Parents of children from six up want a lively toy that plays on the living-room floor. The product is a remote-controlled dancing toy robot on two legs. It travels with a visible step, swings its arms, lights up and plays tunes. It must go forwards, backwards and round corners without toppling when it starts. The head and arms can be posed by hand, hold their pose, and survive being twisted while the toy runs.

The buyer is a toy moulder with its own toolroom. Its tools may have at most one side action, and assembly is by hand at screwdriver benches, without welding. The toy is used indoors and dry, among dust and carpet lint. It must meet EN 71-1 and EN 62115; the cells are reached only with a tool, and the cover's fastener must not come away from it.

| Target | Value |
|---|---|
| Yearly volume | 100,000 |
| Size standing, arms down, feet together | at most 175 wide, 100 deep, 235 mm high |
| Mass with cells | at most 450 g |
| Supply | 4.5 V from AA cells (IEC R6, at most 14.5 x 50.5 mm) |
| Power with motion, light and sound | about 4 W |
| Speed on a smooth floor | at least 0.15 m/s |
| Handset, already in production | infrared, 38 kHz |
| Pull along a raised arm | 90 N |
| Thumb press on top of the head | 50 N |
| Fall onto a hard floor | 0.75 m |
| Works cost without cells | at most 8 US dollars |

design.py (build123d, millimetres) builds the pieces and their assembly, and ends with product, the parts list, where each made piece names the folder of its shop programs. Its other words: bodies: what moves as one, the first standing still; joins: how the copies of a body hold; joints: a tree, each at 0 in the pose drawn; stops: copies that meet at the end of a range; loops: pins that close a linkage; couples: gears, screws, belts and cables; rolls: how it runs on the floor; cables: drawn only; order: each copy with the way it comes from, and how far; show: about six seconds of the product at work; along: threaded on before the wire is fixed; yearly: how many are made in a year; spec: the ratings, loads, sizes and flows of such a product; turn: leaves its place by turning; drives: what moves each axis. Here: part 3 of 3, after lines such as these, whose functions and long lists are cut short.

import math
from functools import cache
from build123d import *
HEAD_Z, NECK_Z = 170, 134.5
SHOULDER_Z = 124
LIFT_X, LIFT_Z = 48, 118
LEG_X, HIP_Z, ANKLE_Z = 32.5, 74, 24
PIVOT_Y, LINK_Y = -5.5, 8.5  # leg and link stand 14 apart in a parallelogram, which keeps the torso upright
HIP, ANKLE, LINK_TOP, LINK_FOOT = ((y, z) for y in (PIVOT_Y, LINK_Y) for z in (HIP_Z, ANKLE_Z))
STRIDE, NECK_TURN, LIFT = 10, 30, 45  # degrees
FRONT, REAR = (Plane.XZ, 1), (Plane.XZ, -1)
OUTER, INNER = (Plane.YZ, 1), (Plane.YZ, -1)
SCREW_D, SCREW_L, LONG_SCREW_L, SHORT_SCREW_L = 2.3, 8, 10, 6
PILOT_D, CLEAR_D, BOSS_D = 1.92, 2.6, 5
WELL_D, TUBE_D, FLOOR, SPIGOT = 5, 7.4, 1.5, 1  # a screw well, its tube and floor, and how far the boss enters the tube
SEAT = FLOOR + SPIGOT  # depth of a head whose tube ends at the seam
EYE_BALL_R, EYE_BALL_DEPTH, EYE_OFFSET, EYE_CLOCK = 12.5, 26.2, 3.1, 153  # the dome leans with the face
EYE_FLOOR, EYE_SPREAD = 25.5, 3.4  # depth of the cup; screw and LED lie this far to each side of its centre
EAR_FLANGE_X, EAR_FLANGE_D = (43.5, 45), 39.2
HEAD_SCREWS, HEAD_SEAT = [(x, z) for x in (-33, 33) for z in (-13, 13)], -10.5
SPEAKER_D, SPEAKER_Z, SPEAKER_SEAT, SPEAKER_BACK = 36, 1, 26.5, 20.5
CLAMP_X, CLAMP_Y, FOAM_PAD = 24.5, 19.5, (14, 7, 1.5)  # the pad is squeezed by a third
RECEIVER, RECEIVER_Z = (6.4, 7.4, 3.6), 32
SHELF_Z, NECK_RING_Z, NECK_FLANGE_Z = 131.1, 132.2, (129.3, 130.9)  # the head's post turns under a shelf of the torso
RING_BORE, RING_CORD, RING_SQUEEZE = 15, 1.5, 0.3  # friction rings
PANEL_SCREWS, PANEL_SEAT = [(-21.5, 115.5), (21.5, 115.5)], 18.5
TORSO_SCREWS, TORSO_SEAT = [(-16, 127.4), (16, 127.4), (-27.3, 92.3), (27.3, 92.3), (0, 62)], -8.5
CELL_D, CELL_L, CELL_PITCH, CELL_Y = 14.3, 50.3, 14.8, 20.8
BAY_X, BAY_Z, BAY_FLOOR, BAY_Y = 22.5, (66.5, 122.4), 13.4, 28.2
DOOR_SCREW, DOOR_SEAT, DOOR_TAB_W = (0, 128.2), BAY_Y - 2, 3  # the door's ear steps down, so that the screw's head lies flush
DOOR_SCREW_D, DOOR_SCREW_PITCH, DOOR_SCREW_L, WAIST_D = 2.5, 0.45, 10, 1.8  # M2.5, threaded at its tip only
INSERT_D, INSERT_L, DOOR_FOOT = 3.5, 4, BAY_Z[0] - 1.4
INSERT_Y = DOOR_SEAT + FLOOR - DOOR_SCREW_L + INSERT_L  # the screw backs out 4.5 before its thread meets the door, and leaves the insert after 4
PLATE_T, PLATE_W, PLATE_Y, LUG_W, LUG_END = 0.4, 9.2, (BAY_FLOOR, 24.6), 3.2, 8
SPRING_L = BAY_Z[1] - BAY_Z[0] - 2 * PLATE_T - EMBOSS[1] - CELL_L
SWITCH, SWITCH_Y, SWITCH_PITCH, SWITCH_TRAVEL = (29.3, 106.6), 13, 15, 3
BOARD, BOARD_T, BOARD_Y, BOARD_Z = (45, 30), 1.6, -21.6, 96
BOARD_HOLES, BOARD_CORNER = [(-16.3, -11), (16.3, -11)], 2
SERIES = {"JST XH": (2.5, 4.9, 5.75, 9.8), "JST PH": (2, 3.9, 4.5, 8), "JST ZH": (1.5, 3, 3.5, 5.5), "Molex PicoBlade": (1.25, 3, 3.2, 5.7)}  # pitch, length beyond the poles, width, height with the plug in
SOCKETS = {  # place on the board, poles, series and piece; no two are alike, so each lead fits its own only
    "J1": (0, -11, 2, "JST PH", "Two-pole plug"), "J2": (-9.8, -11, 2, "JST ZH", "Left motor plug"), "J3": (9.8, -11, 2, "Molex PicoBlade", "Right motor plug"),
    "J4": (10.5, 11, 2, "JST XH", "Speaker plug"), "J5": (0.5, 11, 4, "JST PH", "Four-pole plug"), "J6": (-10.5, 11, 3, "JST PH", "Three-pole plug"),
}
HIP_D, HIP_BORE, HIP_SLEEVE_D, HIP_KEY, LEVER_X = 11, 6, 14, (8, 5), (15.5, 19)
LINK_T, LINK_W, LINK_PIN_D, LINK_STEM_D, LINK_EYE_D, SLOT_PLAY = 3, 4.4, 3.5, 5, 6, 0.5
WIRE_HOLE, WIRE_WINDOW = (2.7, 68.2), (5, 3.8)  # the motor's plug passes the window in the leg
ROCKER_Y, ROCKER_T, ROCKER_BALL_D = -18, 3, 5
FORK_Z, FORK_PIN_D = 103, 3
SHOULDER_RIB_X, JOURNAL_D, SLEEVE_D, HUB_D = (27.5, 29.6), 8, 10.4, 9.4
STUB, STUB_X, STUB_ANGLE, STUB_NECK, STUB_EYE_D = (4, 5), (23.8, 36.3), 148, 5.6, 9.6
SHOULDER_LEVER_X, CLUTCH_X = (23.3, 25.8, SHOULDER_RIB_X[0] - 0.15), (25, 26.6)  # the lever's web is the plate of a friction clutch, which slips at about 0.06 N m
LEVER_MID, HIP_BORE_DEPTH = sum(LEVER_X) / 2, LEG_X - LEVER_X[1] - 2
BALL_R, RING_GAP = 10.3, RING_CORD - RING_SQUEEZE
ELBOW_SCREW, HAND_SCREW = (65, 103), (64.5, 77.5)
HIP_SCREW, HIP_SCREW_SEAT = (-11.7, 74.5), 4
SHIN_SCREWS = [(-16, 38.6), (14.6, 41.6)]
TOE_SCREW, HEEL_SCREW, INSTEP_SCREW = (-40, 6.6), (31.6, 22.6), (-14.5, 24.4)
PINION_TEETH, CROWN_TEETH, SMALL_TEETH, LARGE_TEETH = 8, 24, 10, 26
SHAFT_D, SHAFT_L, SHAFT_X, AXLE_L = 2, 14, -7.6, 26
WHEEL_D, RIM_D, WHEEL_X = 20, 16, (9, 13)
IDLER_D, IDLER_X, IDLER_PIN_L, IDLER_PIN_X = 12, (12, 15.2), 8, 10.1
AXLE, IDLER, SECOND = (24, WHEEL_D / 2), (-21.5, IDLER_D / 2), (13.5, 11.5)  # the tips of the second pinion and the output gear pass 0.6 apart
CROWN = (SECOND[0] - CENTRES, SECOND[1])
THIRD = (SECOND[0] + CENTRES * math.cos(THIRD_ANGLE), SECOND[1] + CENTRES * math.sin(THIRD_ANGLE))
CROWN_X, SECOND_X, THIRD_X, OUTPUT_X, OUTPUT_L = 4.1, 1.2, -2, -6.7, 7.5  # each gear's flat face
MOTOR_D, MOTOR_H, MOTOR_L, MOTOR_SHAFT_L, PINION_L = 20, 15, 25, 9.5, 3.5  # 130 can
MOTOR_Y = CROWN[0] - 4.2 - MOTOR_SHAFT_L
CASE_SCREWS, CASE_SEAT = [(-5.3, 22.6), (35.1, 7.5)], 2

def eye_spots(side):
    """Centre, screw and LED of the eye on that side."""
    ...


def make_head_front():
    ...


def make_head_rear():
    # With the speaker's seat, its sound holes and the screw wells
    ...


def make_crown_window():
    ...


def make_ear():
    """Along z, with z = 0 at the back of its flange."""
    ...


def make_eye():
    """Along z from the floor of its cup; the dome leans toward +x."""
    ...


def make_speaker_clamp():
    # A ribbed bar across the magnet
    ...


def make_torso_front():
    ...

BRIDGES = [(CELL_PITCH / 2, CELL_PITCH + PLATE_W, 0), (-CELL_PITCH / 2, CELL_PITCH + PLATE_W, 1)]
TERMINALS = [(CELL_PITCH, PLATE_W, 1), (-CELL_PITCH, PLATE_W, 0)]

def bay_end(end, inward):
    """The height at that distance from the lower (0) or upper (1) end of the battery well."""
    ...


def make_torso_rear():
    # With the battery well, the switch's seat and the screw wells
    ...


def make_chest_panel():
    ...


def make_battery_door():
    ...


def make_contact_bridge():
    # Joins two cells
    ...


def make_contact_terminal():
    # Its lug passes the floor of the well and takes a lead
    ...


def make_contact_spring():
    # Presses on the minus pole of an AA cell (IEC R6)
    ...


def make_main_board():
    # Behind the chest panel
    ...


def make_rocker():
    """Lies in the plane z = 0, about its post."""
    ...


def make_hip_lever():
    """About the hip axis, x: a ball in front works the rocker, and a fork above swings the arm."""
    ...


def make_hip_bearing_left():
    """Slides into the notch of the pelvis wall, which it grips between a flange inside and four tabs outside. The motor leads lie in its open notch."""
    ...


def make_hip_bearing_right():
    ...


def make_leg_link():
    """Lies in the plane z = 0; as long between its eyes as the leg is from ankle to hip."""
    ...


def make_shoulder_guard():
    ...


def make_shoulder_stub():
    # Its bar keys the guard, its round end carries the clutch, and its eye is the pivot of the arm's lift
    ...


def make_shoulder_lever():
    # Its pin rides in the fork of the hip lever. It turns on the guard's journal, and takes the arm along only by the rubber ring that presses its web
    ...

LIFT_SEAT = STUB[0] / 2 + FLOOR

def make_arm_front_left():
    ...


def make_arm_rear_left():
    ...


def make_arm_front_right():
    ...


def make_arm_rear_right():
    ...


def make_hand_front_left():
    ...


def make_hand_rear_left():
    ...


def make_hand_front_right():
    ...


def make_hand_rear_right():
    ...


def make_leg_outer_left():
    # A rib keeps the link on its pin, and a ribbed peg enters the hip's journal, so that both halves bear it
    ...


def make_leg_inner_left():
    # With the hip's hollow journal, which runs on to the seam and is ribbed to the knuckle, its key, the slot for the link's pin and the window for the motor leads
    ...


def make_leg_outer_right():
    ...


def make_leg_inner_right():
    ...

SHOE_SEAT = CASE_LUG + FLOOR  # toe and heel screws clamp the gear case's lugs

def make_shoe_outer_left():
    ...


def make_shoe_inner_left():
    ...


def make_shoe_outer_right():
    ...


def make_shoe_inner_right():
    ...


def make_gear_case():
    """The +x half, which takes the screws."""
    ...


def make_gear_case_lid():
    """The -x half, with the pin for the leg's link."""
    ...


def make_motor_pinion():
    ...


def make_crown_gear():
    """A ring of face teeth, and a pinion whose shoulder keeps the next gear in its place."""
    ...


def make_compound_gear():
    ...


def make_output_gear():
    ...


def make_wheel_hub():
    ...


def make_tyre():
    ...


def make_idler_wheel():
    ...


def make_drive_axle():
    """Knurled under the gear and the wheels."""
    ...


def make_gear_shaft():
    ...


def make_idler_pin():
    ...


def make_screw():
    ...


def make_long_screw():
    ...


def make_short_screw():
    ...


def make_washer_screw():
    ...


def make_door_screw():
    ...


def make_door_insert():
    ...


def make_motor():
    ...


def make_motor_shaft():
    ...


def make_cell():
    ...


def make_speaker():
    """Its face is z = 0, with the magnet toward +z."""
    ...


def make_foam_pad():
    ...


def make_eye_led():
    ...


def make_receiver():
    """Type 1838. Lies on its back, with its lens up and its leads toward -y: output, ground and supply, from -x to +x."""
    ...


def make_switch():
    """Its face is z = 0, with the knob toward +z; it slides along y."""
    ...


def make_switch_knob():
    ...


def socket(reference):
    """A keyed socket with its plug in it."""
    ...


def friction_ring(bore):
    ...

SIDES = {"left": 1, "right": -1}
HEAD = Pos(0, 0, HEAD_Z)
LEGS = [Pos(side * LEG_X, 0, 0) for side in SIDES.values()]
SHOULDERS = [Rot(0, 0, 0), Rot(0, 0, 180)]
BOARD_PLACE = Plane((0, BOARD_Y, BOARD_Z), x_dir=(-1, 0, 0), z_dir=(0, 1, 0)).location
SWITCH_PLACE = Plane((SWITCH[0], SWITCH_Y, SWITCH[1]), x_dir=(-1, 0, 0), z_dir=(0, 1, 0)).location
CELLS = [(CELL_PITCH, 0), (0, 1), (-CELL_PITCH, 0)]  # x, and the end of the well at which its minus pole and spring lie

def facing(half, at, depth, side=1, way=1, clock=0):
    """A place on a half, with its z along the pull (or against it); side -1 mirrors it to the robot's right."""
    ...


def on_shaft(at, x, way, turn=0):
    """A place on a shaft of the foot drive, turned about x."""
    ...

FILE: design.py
def meshed(turn, driver, follower):
    """The angle of a large gear whose gap takes a tooth of the small one."""
    way = math.degrees(math.atan2(follower[1] - driver[1], follower[0] - driver[0]))
    return way + 180 + 180 / LARGE_TEETH - (turn - way) * SMALL_TEETH / LARGE_TEETH


CROWN_TURN = 180 / CROWN_TEETH
SECOND_TURN = meshed(CROWN_TURN, CROWN, SECOND)
THIRD_TURN = meshed(SECOND_TURN, SECOND, THIRD)
OUTPUT_TURN = meshed(THIRD_TURN, THIRD, AXLE)
MOTOR_PLACE = Plane((0, MOTOR_Y, CROWN[1]), x_dir=(1, 0, 0), z_dir=(0, 1, 0)).location

SCREWS = {  # by what they fasten
    "head": [HEAD * facing(REAR, at, HEAD_SEAT) for at in HEAD_SCREWS],
    "eyes": [HEAD * facing(FRONT, eye_spots(side)[1], EYE_FLOOR - FLOOR, way=-1) for side in SIDES.values()],
    "speaker": [HEAD * facing(REAR, (x, SPEAKER_Z), CLAMP_Y - FLOOR, way=-1) for x in (-CLAMP_X, CLAMP_X)],
    "torso": [facing(REAR, at, TORSO_SEAT) for at in TORSO_SCREWS],
    "panel": [facing(FRONT, at, PANEL_SEAT, way=-1) for at in PANEL_SCREWS],
    "board": [BOARD_PLACE * Pos(*at, BOARD_T) for at in BOARD_HOLES],
}
for (name, side), leg in zip(SIDES.items(), LEGS):
    SCREWS |= {
        f"{name} hand": [facing(REAR, HAND_SCREW, SEAT, side)],
        f"{name} arm": [facing(REAR, (LIFT_X, LIFT_Z), LIFT_SEAT, side), facing(REAR, ELBOW_SCREW, SEAT, side)],
        f"{name} shin": [leg * facing(INNER, at, SEAT, side) for at in SHIN_SCREWS],
        f"{name} instep": [leg * facing(INNER, INSTEP_SCREW, SEAT, side)],
        f"{name} case": [leg * facing(INNER, at, CASE_SEAT) for at in CASE_SCREWS],
    }
WASHER_SCREWS = [*(facing(OUTER, HIP, LEVER_X[0], side, -1) for side in SIDES.values()), *(facing(OUTER, (0, SHOULDER_Z), STUB_X[0], side, -1) for side in SIDES.values()),
                 facing(REAR, (0, HIP_Z), ROCKER_Y + ROCKER_T / 2 + 0.15), *(leg * facing(OUTER, HIP_SCREW, HIP_SCREW_SEAT, side) for leg, side in zip(LEGS, SIDES.values()))]


def on_board(reference):
    return BOARD_PLACE * Pos(*SOCKETS[reference][:2], BOARD_T)


if __name__ == "__main__":
    screw, long_screw, short_screw, washer_screw = make_screw(), make_long_screw(), make_short_screw(), make_washer_screw()
    bridge, terminal, spring, cell, led = make_contact_bridge(), make_contact_terminal(), make_contact_spring(), make_cell(), make_eye_led()
    motor, motor_shaft, shaft, idler_pin, axle = make_motor(), make_motor_shaft(), make_gear_shaft(), make_idler_pin(), make_drive_axle()
    assembly = Compound(children=[
        Pos() * make_torso_front(),  # Torso front-1
        Pos() * make_torso_rear(),  # Torso rear-1
        Pos() * make_chest_panel(),  # Chest panel-1
        Pos() * make_battery_door(),  # Battery door-1
        *[Pos(x, BAY_FLOOR, bay_end(end, 0)) * Rot(0, 180 * end, 0) * bridge for x, _, end in BRIDGES],  # Contact bridge
        *[Pos(x, BAY_FLOOR, bay_end(end, 0)) * Rot(0, 180 * end, 0) * terminal for x, _, end in TERMINALS],  # Contact terminal
        *[Pos(x, CELL_Y, bay_end(end, PLATE_T + end * SPRING_L)) * spring for x, end in CELLS],  # Contact spring
        *[Pos(x, CELL_Y, bay_end(end, PLATE_T + SPRING_L)) * Rot(180 * end, 0, 0) * cell for x, end in CELLS],  # AA cell
        SWITCH_PLACE * make_switch(),  # Power switch-1
        SWITCH_PLACE * Pos(0, SWITCH_TRAVEL / 2, 0) * make_switch_knob(),  # Power switch knob-1
        BOARD_PLACE * make_main_board(),  # Main board-1
        on_board("J1") * socket("J1"),  # Two-pole plug-1
        on_board("J2") * socket("J2"),  # Left motor plug-1
        on_board("J3") * socket("J3"),  # Right motor plug-1
        on_board("J4") * socket("J4"),  # Speaker plug-1
        on_board("J5") * socket("J5"),  # Four-pole plug-1
        on_board("J6") * socket("J6"),  # Three-pole plug-1
        facing(REAR, (0, HIP_Z), ROCKER_Y - ROCKER_T / 2) * make_rocker(),  # Rocker-1
        Pos() * make_hip_bearing_left(),  # Hip bearing left-1
        Pos() * make_hip_bearing_right(),  # Hip bearing right-1
        Pos(0, 0, NECK_RING_Z) * friction_ring(RING_BORE),  # Neck ring-1
        HEAD * make_head_front(),  # Head front-1
        HEAD * make_head_rear(),  # Head rear-1
        HEAD * make_crown_window(),  # Crown window-1
        *[HEAD * facing(OUTER, (0, 0), EAR_FLANGE_X[0], side) * make_ear() for side in SIDES.values()],  # Ear
        *[HEAD * facing(FRONT, eye_spots(side)[0], EYE_FLOOR, clock=90 + side * (EYE_CLOCK - 90)) * make_eye() for side in SIDES.values()],  # Eye
        *[HEAD * facing(FRONT, eye_spots(side)[2], EYE_FLOOR - FLOOR - 1) * led for side in SIDES.values()],  # Eye LED
        HEAD * facing(REAR, (0, SPEAKER_Z), SPEAKER_SEAT, way=-1) * make_speaker(),  # Speaker-1
        HEAD * facing(REAR, (0, SPEAKER_Z), SPEAKER_BACK, way=-1) * make_foam_pad(),  # Foam pad-1
        HEAD * facing(REAR, (0, SPEAKER_Z), CLAMP_Y, way=-1) * make_speaker_clamp(),  # Speaker clamp-1
        HEAD * Pos(0, 0, RECEIVER_Z) * Rot(0, 0, 180) * make_receiver(),  # Infrared receiver-1
        *[turn * make_shoulder_guard() for turn in SHOULDERS],  # Shoulder guard
        *[turn * make_shoulder_stub() for turn in SHOULDERS],  # Shoulder stub
        *[turn * make_shoulder_lever() for turn in SHOULDERS],  # Shoulder lever
        *[facing(FRONT, (LIFT_X, LIFT_Z), (STUB[0] + RING_GAP) / 2, side) * friction_ring(BOSS_D) for side in SIDES.values()],  # Arm ring
        *[facing(OUTER, (0, SHOULDER_Z), CLUTCH_X[0] - RING_GAP / 2, side) * friction_ring(BOSS_D) for side in SIDES.values()],  # Clutch ring
        Pos() * make_arm_front_left(),  # Arm front left-1
        Pos() * make_arm_rear_left(),  # Arm rear left-1
        Pos() * make_arm_front_right(),  # Arm front right-1
        Pos() * make_arm_rear_right(),  # Arm rear right-1
        Pos() * make_hand_front_left(),  # Hand front left-1
        Pos() * make_hand_rear_left(),  # Hand rear left-1
        Pos() * make_hand_front_right(),  # Hand front right-1
        Pos() * make_hand_rear_right(),  # Hand rear right-1
        *[Pos(side * LEVER_MID, *HIP) * make_hip_lever() for side in SIDES.values()],  # Hip lever
        *[leg * facing(OUTER, (LINK_TOP[0], (LINK_TOP[1] + LINK_FOOT[1]) / 2), -LINK_T / 2, clock=90) * make_leg_link() for leg in LEGS],  # Leg link
        LEGS[0] * make_leg_outer_left(),  # Leg outer left-1
        LEGS[0] * make_leg_inner_left(),  # Leg inner left-1
        LEGS[1] * make_leg_outer_right(),  # Leg outer right-1
        LEGS[1] * make_leg_inner_right(),  # Leg inner right-1
        LEGS[0] * make_shoe_outer_left(),  # Shoe outer left-1
        LEGS[0] * make_shoe_inner_left(),  # Shoe inner left-1
        LEGS[1] * make_shoe_outer_right(),  # Shoe outer right-1
        LEGS[1] * make_shoe_inner_right(),  # Shoe inner right-1
        *[leg * make_gear_case() for leg in LEGS],  # Gear case
        *[leg * make_gear_case_lid() for leg in LEGS],  # Gear case lid
        *[leg * MOTOR_PLACE * motor for leg in LEGS],  # Motor
        *[leg * MOTOR_PLACE * motor_shaft for leg in LEGS],  # Motor shaft
        *[leg * MOTOR_PLACE * Pos(0, 0, MOTOR_SHAFT_L - PINION_L) * make_motor_pinion() for leg in LEGS],  # Motor pinion
        *[leg * on_shaft(CROWN, CROWN_X, -1, CROWN_TURN) * make_crown_gear() for leg in LEGS],  # Crown gear
        *[leg * place * make_compound_gear() for leg in LEGS for place in (on_shaft(SECOND, SECOND_X, -1, SECOND_TURN), on_shaft(THIRD, THIRD_X, -1, THIRD_TURN))],  # Compound gear
        *[leg * on_shaft(AXLE, OUTPUT_X, 1, OUTPUT_TURN) * make_output_gear() for leg in LEGS],  # Output gear
        *[leg * on_shaft(at, SHAFT_X, 1) * shaft for leg in LEGS for at in (CROWN, SECOND, THIRD)],  # Gear shaft
        *[leg * on_shaft(AXLE, -AXLE_L / 2, 1) * axle for leg in LEGS],  # Drive axle
        *[leg * on_shaft(AXLE, way * WHEEL_X[0], way) * make_wheel_hub() for leg in LEGS for way in (1, -1)],  # Wheel hub
        *[leg * on_shaft(AXLE, way * WHEEL_X[0], way) * make_tyre() for leg in LEGS for way in (1, -1)],  # Tyre
        *[leg * on_shaft(IDLER, way * IDLER_X[0], way) * make_idler_wheel() for leg in LEGS for way in (1, -1)],  # Idler wheel
        *[leg * on_shaft(IDLER, way * IDLER_PIN_X, way) * idler_pin for leg in LEGS for way in (1, -1)],  # Idler pin
        *[place * screw for places in SCREWS.values() for place in places],  # Screw
        *[leg * facing(INNER, at, SHOE_SEAT, side) * long_screw for leg, side in zip(LEGS, SIDES.values()) for at in (TOE_SCREW, HEEL_SCREW)],  # Long screw
        *[SWITCH_PLACE * Pos(0, y, -0.5) * Rot(180, 0, 0) * short_screw for y in (-SWITCH_PITCH / 2, SWITCH_PITCH / 2)],  # Short screw
        *[place * washer_screw for place in WASHER_SCREWS],  # Washer screw
        facing(REAR, DOOR_SCREW, DOOR_SEAT + FLOOR) * make_door_screw(),  # Door screw-1
        facing(REAR, DOOR_SCREW, INSERT_Y) * make_door_insert(),  # Door insert-1
    ])


# ================================================================ the product
BLUE, GOLD, BLACK, SMOKE, WHITE = "#235b94 plastic", "#c9a632 paint", "#17171c plastic", "#1c1620 plastic", "#ecebe4 plastic"
RIGHTWARD, BACKWARD, UP = (1, 0, 0), (0, 1, 0), (0, 0, 1)
LEFTWARD, FORWARD = (-1, 0, 0), (0, -1, 0)
STAGE = LARGE_TEETH / SMALL_TEETH
RATIO = CROWN_TEETH / PINION_TEETH * STAGE ** 3
MOTOR_RPM, MOTOR_TORQUE, GEAR_EFFICIENCY = 9000, 0.001, 0.7  # N m at 0.35 A; 0.18 m/s at the tyres
MOTOR_KT, MOTOR_IDLE, SENSE_OHMS = 0.0044, 0.12, 0.51  # N m an ampere; amperes; the driver chops at 0.2 V across its sense resistors
MOTOR_LIMIT = 0.2 / SENSE_OHMS  # 0.39 A: a blocked motor takes 0.7 W, and a start against the rotors' inertia gives 2 m/s2, where the toes lift at 2.5
MOTOR_PEAK = MOTOR_KT * (MOTOR_LIMIT - MOTOR_IDLE)
LEAD_D, SUPPLY_D = 0.9, 1.2  # 28 and 24 AWG


def made(material, finish, *names):
    return {name: {"folder": name.lower().replace(" ", "_"), "material": material, "finish": finish} for name in names}


def handed(*names):
    return [f"{name} {side}" for name in names for side in SIDES]


def copies(name, *numbers):
    return [f"{name}-{n}" for n in numbers]


def screws(*groups):
    names = [group for group, places in SCREWS.items() for _ in places]
    return [f"Screw-{k + 1}" for k, group in enumerate(names) if group in groups]


def put(what, way=None, travel=30):
    return {"put": [what] if isinstance(what, str) else what} | ({"from": way, "travel": travel} if way else {})


def group(name, *steps):
    return {"group": name, "steps": list(steps)}


def hinge(name, on, moves, at, axis, **more):
    return {"name": name, "type": "hinge", "on": on, "moves": moves, "at": at, "axis": axis, **more}


def lead(colour, first, last, *stops, d=LEAD_D):
    """A wire that leaves and arrives in the given directions; stops are (body, point)."""
    points = [Vector(point) for _, point in stops]
    ways = [first, *(tuple(((b - a).normalized() + (c - b).normalized()).normalized()) for a, b, c in zip(points, points[1:], points[2:])), last]
    return {"d": d, "finish": f"{colour} plastic", "through": [[body, tuple(point), way] for (body, _), point, way in zip(stops, points, ways)]}


def pole(reference, number):
    """Where the lead of that pole leaves its plug."""
    x, y, count, series, _ = SOCKETS[reference]
    pitch, _, _, height = SERIES[series]
    return "torso", (-x - (number - (count + 1) / 2) * pitch, BOARD_Y + BOARD_T + height, BOARD_Z + y)


def up_the_neck(colour, reference, number, x, y, last, *stops):
    start = pole(reference, number)[1]
    return lead(colour, BACKWARD, last, pole(reference, number), ("torso", (start[0] * 0.9, y - 1, start[2] + 5)), ("torso", (x, y, NECK_FLANGE_Z[0] - 5)), ("head", (x, y, NECK_Z + 4)),
                *(("head", (a, b, c + HEAD_Z)) for a, b, c in stops))


bodies = {"torso": ["Torso front-1"], "rocker": ["Rocker-1"], "switch knob": ["Power switch knob-1"],
          "head": ["Head front-1", "Head rear-1", "Crown window-1", "Speaker-1", "Foam pad-1", "Speaker clamp-1", "Infrared receiver-1", "Neck ring-1", *copies("Ear", 1, 2), *copies("Eye", 1, 2), *copies("Eye LED", 1, 2), *screws("head", "eyes", "speaker")]}
joints = [hinge("neck", "torso", "head", (0, 0, NECK_Z), UP, range=(-NECK_TURN, NECK_TURN), holds_by=["Neck ring-1", "Torso front-1"]),
          {"name": "power", "type": "slide", "on": "torso", "moves": "switch knob", "at": (SWITCH[0], SWITCH_Y, SWITCH[1]), "axis": UP, "range": (-SWITCH_TRAVEL, 0), "holds_by": ["Power switch-1", "Power switch knob-1"]}]
stops = [{"joint": "neck", "at": way * NECK_TURN, "between": ["Head front-1", "Torso front-1"]} for way in (-1, 1)]
joins = [["Infrared receiver-1", "Crown window-1", "glue"], ["Foam pad-1", "Speaker-1", "glue"], ["Door insert-1", "Torso rear-1", "press"], *([led, "Head front-1", "glue"] for led in copies("Eye LED", 1, 2)),
         *([plate, "Torso rear-1", "press"] for plate in copies("Contact bridge", 1, 2) + copies("Contact terminal", 1, 2)),
         ["Contact spring-1", "Contact bridge-1", "solder"], ["Contact spring-2", "Contact bridge-2", "solder"], ["Contact spring-3", "Contact terminal-2", "solder"]]
plugs = [f"{piece}-1" for *_, piece in SOCKETS.values()]
joins += [[plug, "Main board-1", "solder"] for plug in plugs]  # only the socket is soldered; its plug pulls out, and is drawn in one with it
loops, couples, drives, wheels, cables, limbs_built, limbs_laid = [], [], [], [], [], [], []

for n, (name, side) in enumerate(SIDES.items(), 1):
    x, pair, outward, inward = side * LEG_X, (2 * n - 1, 2 * n), (side, 0, 0), (-side, 0, 0)
    leg, foot, lever, shoulder, arm = (f"{name} {part}" for part in ("leg", "foot", "shoulder lever", "shoulder", "arm"))
    second, third = copies("Compound gear", *pair)
    shafts, idlers, pins, hubs, tyres = copies("Gear shaft", 3 * n - 2, 3 * n - 1, 3 * n), *(copies(part, *pair) for part in ("Idler wheel", "Idler pin", "Wheel hub", "Tyre"))
    one = lambda part: f"{part} {name}-1"
    bodies |= {
        leg: [one("Leg outer"), one("Leg inner"), f"Hip lever-{n}", *copies("Washer screw", n, n + 5), *screws(f"{name} shin")],
        f"{name} link": [f"Leg link-{n}"],
        foot: [one("Shoe outer"), one("Shoe inner"), f"Gear case-{n}", f"Gear case lid-{n}", f"Motor-{n}", *shafts, *pins, *copies("Long screw", *pair), *screws(f"{name} instep", f"{name} case")],
        f"{name} wheels": [f"Drive axle-{n}", f"Output gear-{n}", *hubs, *tyres],
        f"{name} third gear": [third], f"{name} second gear": [second], f"{name} crown gear": [f"Crown gear-{n}"], f"{name} rotor": [f"Motor shaft-{n}", f"Motor pinion-{n}"],
        f"{name} idler 1": idlers[:1], f"{name} idler 2": idlers[1:],
        lever: [f"Shoulder lever-{n}"], shoulder: [f"Shoulder guard-{n}", f"Shoulder stub-{n}", f"Clutch ring-{n}", f"Washer screw-{n + 2}"],
        arm: [one("Arm front"), one("Arm rear"), one("Hand front"), one("Hand rear"), f"Arm ring-{n}", *screws(f"{name} hand", f"{name} arm")],
    }
    joints += [
        hinge(f"{name} hip", "torso", leg, (x, *HIP), RIGHTWARD, range=(-STRIDE, STRIDE), holds_by="load"),  # the foot's wheels swing it, and the drag of their gears holds it
        hinge(f"{name} ankle", leg, foot, (x, *ANKLE), RIGHTWARD),  # ankle, link and shoulder follow the hip through the loops
        hinge(f"{name} link", "torso", f"{name} link", (x, *LINK_TOP), RIGHTWARD),
        hinge(f"{name} shoulder", "torso", lever, (side * SHOULDER_RIB_X[1], 0, SHOULDER_Z), RIGHTWARD),
        hinge(f"{name} arm turn", lever, shoulder, (side * SHOULDER_RIB_X[0], 0, SHOULDER_Z), RIGHTWARD, after={f"{name} arm lift": 15}, holds_by=[f"Clutch ring-{n}", f"Shoulder lever-{n}"]),  # the clutch slips all round; lifted a little, the hand passes the ear
        hinge(f"{name} arm lift", shoulder, arm, (side * LIFT_X, 0, LIFT_Z), (0, -side, 0), range=(0, LIFT), holds_by=[f"Arm ring-{n}", f"Shoulder stub-{n}"]),
        hinge(f"{name} wheels", foot, f"{name} wheels", (x, *AXLE), RIGHTWARD),
        *(hinge(f"{name} {gear} gear", foot, f"{name} {gear} gear", (x, *at), RIGHTWARD) for gear, at in (("third", THIRD), ("second", SECOND), ("crown", CROWN))),
        hinge(f"{name} rotor", foot, f"{name} rotor", (x, MOTOR_Y, CROWN[1]), BACKWARD),
        *(hinge(f"{name} idler {k}", foot, f"{name} idler {k}", (x + way * sum(IDLER_X) / 2, *IDLER), RIGHTWARD) for k, way in ((1, 1), (2, -1))),
    ]
    stops += [{"joint": f"{name} hip", "at": way * STRIDE, "between": [one("Leg inner"), one("Hip bearing")]} for way in (-1, 1)]
    stops += [{"joint": f"{name} arm lift", "at": at, "between": [one("Arm front"), f"Shoulder stub-{n}"]} for at in (0, LIFT)]
    loops += [{"between": [f"{name} link", foot], "at": (x, *LINK_FOOT), "axis": RIGHTWARD},
              {"between": [leg, lever], "type": "slot", "at": (side * LEVER_MID, 0, FORK_Z), "axis": RIGHTWARD, "along": UP},
              {"between": ["rocker", leg], "type": "slot", "at": (side * LEVER_MID, ROCKER_Y, HIP_Z), "axis": BACKWARD, "along": tuple(Vector(side * (PIVOT_Y - ROCKER_Y), LEVER_MID, 0).normalized())}]
    couples += [{"follows": f"{name} third gear", "drive": f"{name} wheels", "ratio": -STAGE, "between": [third, f"Output gear-{n}"]},
                {"follows": f"{name} second gear", "drive": f"{name} third gear", "ratio": -STAGE, "between": [second, third]},
                {"follows": f"{name} crown gear", "drive": f"{name} second gear", "ratio": -STAGE, "between": [f"Crown gear-{n}", second]},
                {"follows": f"{name} rotor", "drive": f"{name} crown gear", "ratio": CROWN_TEETH / PINION_TEETH, "between": [f"Motor pinion-{n}", f"Crown gear-{n}"]}]
    drives += [{"joint": f"{name} wheels", "by": [f"Motor-{n}", f"Motor shaft-{n}"], "rated": round(MOTOR_TORQUE * RATIO * GEAR_EFFICIENCY, 3), "peak": round(MOTOR_PEAK * RATIO * GEAR_EFFICIENCY, 3), "speed": round(6 * MOTOR_RPM / RATIO)}]
    wheels += [[f"{name} wheels", *tyres], *([f"{name} idler {k}", idler] for k, idler in enumerate(idlers, 1))]
    joins += [[f"Motor pinion-{n}", f"Motor shaft-{n}", "press"], [f"Output gear-{n}", f"Drive axle-{n}", "press"], *([hub, f"Drive axle-{n}", "press"] for hub in hubs), *([tyre, hub, "press"] for tyre, hub in zip(tyres, hubs)),
              *([shaft, f"Gear case-{n}", "press"] for shaft in shafts)]
    for number, (colour, way) in enumerate((("red", side), ("black", -side)), 1):
        socket_name, (y, z), apart = f"J{n + 1}", (WIRE_HOLE[0] + 0.2 + 0.5 * way, WIRE_HOLE[1]), way * side
        cables += [lead(colour, BACKWARD, (0, -0.6, -0.8), pole(socket_name, number if side > 0 else 3 - number), ("torso", (side * (10 + apart), -4, 82)), ("torso", (side * (10.5 + apart), y + 1, z + 5.5)), ("torso", (side * 16, y, z)), ("torso", (side * 22, y, z)),
                        ("torso", (side * 28, y, z)), (leg, (x + side * 0.6 * way, y - 1, z - 4.5)), (leg, (x + way, -1.5, 53)), (leg, (x + way, -2, 38)), (foot, (x + way * 1.5, -1, 30)), (foot, (x + way * 5, 0.5, 25.5)), (foot, (x + way * 9.6, -3, 21.6)),
                        (foot, (x + way * 9.8, -11, 19.4)), (foot, (x + way * 8, -21, 20.2)), (foot, (x + way * 4, -29, 20.8)), (foot, (x + way * 3.5, MOTOR_Y - MOTOR_L + 1.2, CROWN[1] + MOTOR_H / 2)))]
    outer, inner = (0, 1) if side > 0 else (1, 0)
    limbs_built += [
        group(f"{name} motor", put([f"Motor-{n}", f"Motor shaft-{n}"]), put(f"Motor pinion-{n}", BACKWARD, 10)),
        group(f"{name} axle", put(f"Drive axle-{n}"), put(f"Output gear-{n}", LEFTWARD, 20)),
        *(group(hub, put(hub), put(tyre, way, 10)) for hub, tyre, way in zip(hubs, tyres, (RIGHTWARD, LEFTWARD))),
        group(f"{name} lid", put(f"Gear case lid-{n}"), put(f"Leg link-{n}", RIGHTWARD, 10)),
        group(f"{name} gearbox", put(f"Gear case-{n}"), put(shafts, LEFTWARD), put(f"Crown gear-{n}", LEFTWARD), put(second, LEFTWARD), put(third, LEFTWARD), put(f"@{name} axle", LEFTWARD), put(f"@{name} motor", LEFTWARD),
              put(f"@{name} lid", LEFTWARD), put(screws(f"{name} case"), LEFTWARD), put(f"@{hubs[0]}", RIGHTWARD, 10), put(f"@{hubs[1]}", LEFTWARD, 10)),
        group(foot, put(one("Shoe outer")), put(pins[outer], inward), put(idlers[outer], inward), put(f"@{name} gearbox", inward, 40), put(pins[inner], inward), put(idlers[inner], inward), put(one("Shoe inner"), inward),
              put(copies("Long screw", *pair) + screws(f"{name} instep"), inward)),
        group(leg, put(one("Leg inner")), put(one("Hip bearing"), inward), put(f"Hip lever-{n}", inward), put(f"Washer screw-{n}", inward), put(f"@{foot}", outward, 40), put(one("Leg outer"), outward),
              put(f"Washer screw-{n + 5}", outward), put(screws(f"{name} shin"), inward)),
        group(f"{name} hand", put(one("Hand front")), put(one("Hand rear"), BACKWARD), put(screws(f"{name} hand"), BACKWARD)),
        group(arm, put(one("Arm front")), put(f"Arm ring-{n}", BACKWARD), put(f"Shoulder stub-{n}", BACKWARD), put(f"@{name} hand", BACKWARD), put(one("Arm rear"), BACKWARD), put(screws(f"{name} arm"), BACKWARD), put(f"Shoulder guard-{n}", inward, 40),
              put(f"Shoulder lever-{n}", inward), put(f"Clutch ring-{n}", inward), put(f"Washer screw-{n + 2}", inward)),
    ]
    limbs_laid += [put(f"@{leg}", BACKWARD, 60),  # its bearing slides on the pelvis wall, which then holds it; the arm's pin drops into the fork, and the arm swings forward into its seat
                   {"put": [f"@{arm}"], "turn": {"at": (x, 0, FORK_Z), "axis": RIGHTWARD, "angle": -40}, "path": [(0, 0, 7), (0, 50, 0)]}]
joints += [hinge("rocker", "torso", "rocker", (0, ROCKER_Y, HIP_Z), BACKWARD)]

# One rail: 4.5 V from three AA cells through the slide switch, which cuts everything, to J1, a 1.1 A resettable fuse and Q1 and Q3, which guard against reversed cells; 0.9 A running, 1.1 A with both motors blocked and the sound on.
# Motors: the two bridges of U2 (DRV8833), which has dead time, lets them coast and limits each to 0.39 A; J2 and two leads down the left leg, J3 and two down the right. There are no brakes or encoders. When a motor's sense voltage keeps reaching 0.2 V for 0.3 s, U1 runs it back for 0.3 s and cuts it off.
# Speaker: the voice chip U3, J4, 0.2 A. Eye LEDs: Q2 and resistors, J5, 10 mA each. Infrared receiver: J6 to U1, 1 mA; white is its output, black ground and red its supply. These nine leads pass through the neck.
# Both leads to J1 have a loop, so that the back lies 70 mm away while they are plugged. A bead of hot-melt glue relieves each soldered end and isn't drawn
switch_pin = lambda z: ("torso", (SWITCH[0], SWITCH_Y - 8, SWITCH[1] + z))
lug = lambda x, end: ("torso", (x, LUG_END, bay_end(end, PLATE_T / 2)))
cables += [
    lead("red", FORWARD, BACKWARD, lug(CELL_PITCH, 1), ("torso", (CELL_PITCH, 1, 120)), ("torso", (16.5, -8, 115)), ("torso", (23.5, -12, 112)), ("torso", (SWITCH[0], -5, SWITCH[1] + 3)), switch_pin(3), d=SUPPLY_D),
    lead("red", FORWARD, FORWARD, switch_pin(0), *(("torso", at) for at in ((SWITCH[0], -6, SWITCH[1]), (23, -12.5, 104), (14, -8.5, 98), (9, 3, 100), (8, 7.5, 111), (3, 7.5, 115), (1.5, 7, 106), (2, 5, 92), (1.5, -4, 85.5))), pole("J1", 1), d=SUPPLY_D),
    lead("black", FORWARD, FORWARD, lug(-CELL_PITCH, 0), *(("torso", at) for at in ((-12, 5.5, 66), (-7.5, 7, 72), (-8, 8, 90), (-9, 7.5, 110), (-5.5, 7.5, 115), (-2, 7, 106), (-2, 5, 92), (-1.5, -4, 85.5))), pole("J1", 2), d=SUPPLY_D),
    *(up_the_neck(colour, "J4", number, x, 2, BACKWARD, (x, 7, -16), (2 * way, 16, SPEAKER_Z - 12.4), (3 * way, SPEAKER_SEAT - 2.9, SPEAKER_Z - 12.4)) for colour, number, x, way in (("yellow", 1, -1.6, 1), ("green", 2, -3.2, -1))),
    *(up_the_neck(colour, "J5", number, x, -2, FORWARD, (side * 8 + x, -4, -16 + way), (eye_spots(side)[2][0] * 0.92 + way, -11, eye_spots(side)[2][1] - 0.5), (eye_spots(side)[2][0] + way, FLOOR + 5 - EYE_FLOOR, eye_spots(side)[2][1]))
      for colour, number, x, side, way in (("orange", 1, 2.4, 1, 1.25), ("black", 2, 0.8, 1, -1.25), ("orange", 3, -0.8, -1, 1.25), ("black", 4, -2.4, -1, -1.25))),
    *(up_the_neck(colour, "J6", number, x, 1, UP, (x, 3, -5), (tip, 2.5, 18), (tip, RECEIVER[1] / 2 - 0.65, RECEIVER_Z - 3)) for colour, number, x, tip in (("white", 1, 3.6, 2.54), ("black", 2, 2, 0), ("red", 3, 0.4, -2.54))),
]

product = {
    "name": "Remote-controlled dancing toy robot",
    "yearly": 100000,
    "pieces": {
        **made("ABS", BLUE, "Torso front", "Torso rear", "Battery door", "Shoulder guard", *handed("Arm front", "Arm rear", "Leg outer", "Leg inner")),
        **made("ABS", GOLD, "Head front", "Head rear", *handed("Hand front", "Hand rear")),
        **made("ABS", BLACK, "Ear", "Wheel hub", *handed("Shoe outer", "Shoe inner")),

        **made("PC", SMOKE, "Chest panel", "Crown window", "Eye"),
        **made("ABS", WHITE, "Gear case", "Gear case lid", "Speaker clamp"),
        **made("acetal (POM)", WHITE, "Rocker", "Hip lever", "Shoulder lever", "Leg link", "Motor pinion", "Crown gear", "Compound gear", "Output gear"),
        **made("acetal (POM)", BLACK, "Idler wheel"),
        **made("acetal (POM)", BLUE, "Shoulder stub", *handed("Hip bearing")),
        **made("TPE", "black rubber", "Tyre"),
        **made("steel DC01", "nickel", "Contact bridge", "Contact terminal"),
        **made("spring steel", "nickel", "Contact spring"),
        **made("cold-heading steel C10C", "nickel", "Drive axle"),
        **made("FR4", "green plastic", "Main board"),
        "Screw": {"bought": f"TAPPING {SCREW_D}x{SCREW_L}"},
        "Long screw": {"bought": f"TAPPING {SCREW_D}x{LONG_SCREW_L}"},
        "Short screw": {"bought": f"TAPPING {SCREW_D}x{SHORT_SCREW_L}"},
        "Washer screw": {"bought": f"washer-head screw for plastics {SCREW_D} x {SCREW_L}, 7 mm collar", "material": "steel", "finish": "nickel", "grams": 0.45,
                         "threads": [{"male": True, "d": SCREW_D, "pitch": -1, "from": (0, 0, 0), "to": (0, 0, -SCREW_L)}]},
        "Door screw": {"bought": f"captive pan head screw M{DOOR_SCREW_D} x {DOOR_SCREW_L}, waisted, {INSERT_L} of thread", "material": "steel", "finish": "nickel", "grams": 0.5,
                       "threads": [{"male": True, "d": DOOR_SCREW_D, "pitch": DOOR_SCREW_PITCH, "from": (0, 0, INSERT_L - DOOR_SCREW_L), "to": (0, 0, -DOOR_SCREW_L)}]},
        "Door insert": {"bought": f"INSERT M{DOOR_SCREW_D}x{INSERT_L}"},
        "Foam pad": {"bought": "self-adhesive foam pad {} x {} x {}".format(*FOAM_PAD), "material": "foam", "finish": "black rubber", "grams": 0.02},
        "Gear shaft": {"bought": f"ISO2338 {SHAFT_D}x{SHAFT_L}"},
        "Idler pin": {"bought": f"ISO2338 {SHAFT_D}x{IDLER_PIN_L}"},
        "AA cell": {"bought": "CELL AA", "grams": 23},
        "Eye LED": {"bought": "LED 3"},
        "Neck ring": {"bought": f"ORING {RING_BORE}x{RING_CORD}"},
        "Arm ring": {"bought": f"ORING {BOSS_D}x{RING_CORD}"},
        "Clutch ring": {"bought": f"ORING {BOSS_D}x{RING_CORD}"},
        "Motor": {"bought": "DC motor 130, 4.5 V, 1 W, 9000 rpm, with knurled shaft and 100 nF capacitor", "material": "steel", "finish": "zinc steel", "grams": 16},
        "Motor shaft": {"bought": "DC motor 130, 4.5 V, 1 W, 9000 rpm, with knurled shaft and 100 nF capacitor", "material": "steel", "finish": "steel", "grams": 0.8},  # the armature's mass is counted with the can
        "Speaker": {"bought": "speaker 36 mm, 8 ohm, 0.5 W", "material": "steel", "finish": "zinc steel", "grams": 7},
        "Infrared receiver": {"bought": "infrared receiver 1838, 38 kHz, 2.7 to 5.5 V, leads OUT, GND, VS", "material": "epoxy", "finish": "black plastic", "grams": 0.4},
        "Power switch": {"bought": "slide switch, 6 V 3 A, with detent, holes 15 apart, 12 mm knob", "material": "steel", "finish": "zinc steel", "grams": 1},
        "Power switch knob": {"bought": "slide switch, 6 V 3 A, with detent, holes 15 apart, 12 mm knob", "material": "acetal (POM)", "finish": "black plastic", "grams": 0.2},
        **{piece: {"bought": f"{series} socket with plug, {poles} poles", "material": "PA6", "finish": "white plastic", "grams": round(0.06 * poles * SERIES[series][0], 2)} for _, _, poles, series, piece in SOCKETS.values()},
    },
    "bodies": bodies, "joins": joins, "joints": joints, "stops": stops, "loops": loops, "couples": couples, "drives": drives, "cables": cables,
    "rolls": {"along": FORWARD, "wheels": wheels},
    "order": [
        *limbs_built,
        group("board", put("Main board-1"), put(plugs, BACKWARD, 10)),
        *(group(plate, put(plate), put(spring, way, 10)) for spring, plate, way in (("Contact spring-1", "Contact bridge-1", UP), ("Contact spring-2", "Contact bridge-2", (0, 0, -1)), ("Contact spring-3", "Contact terminal-2", UP))),
        group("back", put("Torso rear-1"), put("Door insert-1", BACKWARD, 15), put("Contact terminal-1", BACKWARD), put("@Contact bridge-1", BACKWARD), put("@Contact bridge-2", BACKWARD), put("@Contact terminal-2", BACKWARD),
              put(["Power switch-1", "Power switch knob-1"], FORWARD, 45), put(copies("Short screw", 1, 2), FORWARD)),
        group("face", put("Head front-1"), put(copies("Eye", 1, 2), FORWARD), put(screws("eyes"), BACKWARD, 40), put(copies("Eye LED", 1, 2), BACKWARD, 40)),
        group("crown", put("Crown window-1"), put("Infrared receiver-1", (0, 0, -1), 15)),
        group("back of the head", put("Head rear-1"), put("Speaker-1", FORWARD, 45), put("Foam pad-1", FORWARD, 40), put("Speaker clamp-1", FORWARD, 40), put(screws("speaker"), FORWARD, 45)),
        group("head", put("@face"), put(copies("Ear", 1, 2), BACKWARD), put("@crown", BACKWARD), put("@back of the head", BACKWARD, 50), put(screws("head"), BACKWARD, 55), put("Neck ring-1", (0, 0, -1), 15)),  # the ring passes over the three plugs
        put("Torso front-1"), put("Chest panel-1", FORWARD), put(screws("panel"), BACKWARD), put("@board", BACKWARD), put(screws("board"), BACKWARD, 35), put("Rocker-1", BACKWARD), put("Washer screw-5", BACKWARD),
        *limbs_laid, put("@head", BACKWARD, 70),  # the front shell lies face down in a nest; all six plugs go in now, while the board lies open
        put("@back", BACKWARD, 50), put(screws("torso"), BACKWARD, 50), put(copies("AA cell", 1, 2, 3), BACKWARD),
        {"put": ["Battery door-1"], "turn": {"at": (0, BAY_Y, DOOR_FOOT), "axis": RIGHTWARD, "angle": -6}, "path": [(0, 0, 2.5), (0, 20, 0)]}, put("Door screw-1", BACKWARD),  # it is wound through the door once, then turns free on its waist
    ],
    "show": [
        {"light": True, "seconds": 0.3},
        {"move": {"left hip": -STRIDE, "roll": 18, "neck": -20}, "seconds": 0.7},
        {"move": {"left hip": STRIDE, "roll": 36, "neck": 20, "left arm lift": LIFT}, "seconds": 0.9},
        {"move": {"left hip": -STRIDE, "roll": 54, "neck": -20, "left arm lift": 0, "right arm lift": LIFT}, "seconds": 0.9},
        {"move": {"left hip": STRIDE, "roll": 72, "neck": NECK_TURN, "left arm lift": LIFT}, "seconds": 0.9},
        {"move": {"left hip": 0, "roll": 81, "neck": 0}, "seconds": 0.6},
        {"move": {"roll": 200, "left arm turn": -75, "right arm turn": -75}, "seconds": 1},
        {"move": {"roll": 0, "left arm turn": 0, "right arm turn": 0}, "seconds": 1.6},
        {"move": {"left arm lift": 0, "right arm lift": 0}, "seconds": 0.6},
    ],
    "spec": {"size": (156, 87, 210), "grams": 390, "volts": 4.5, "watts": 4},
}
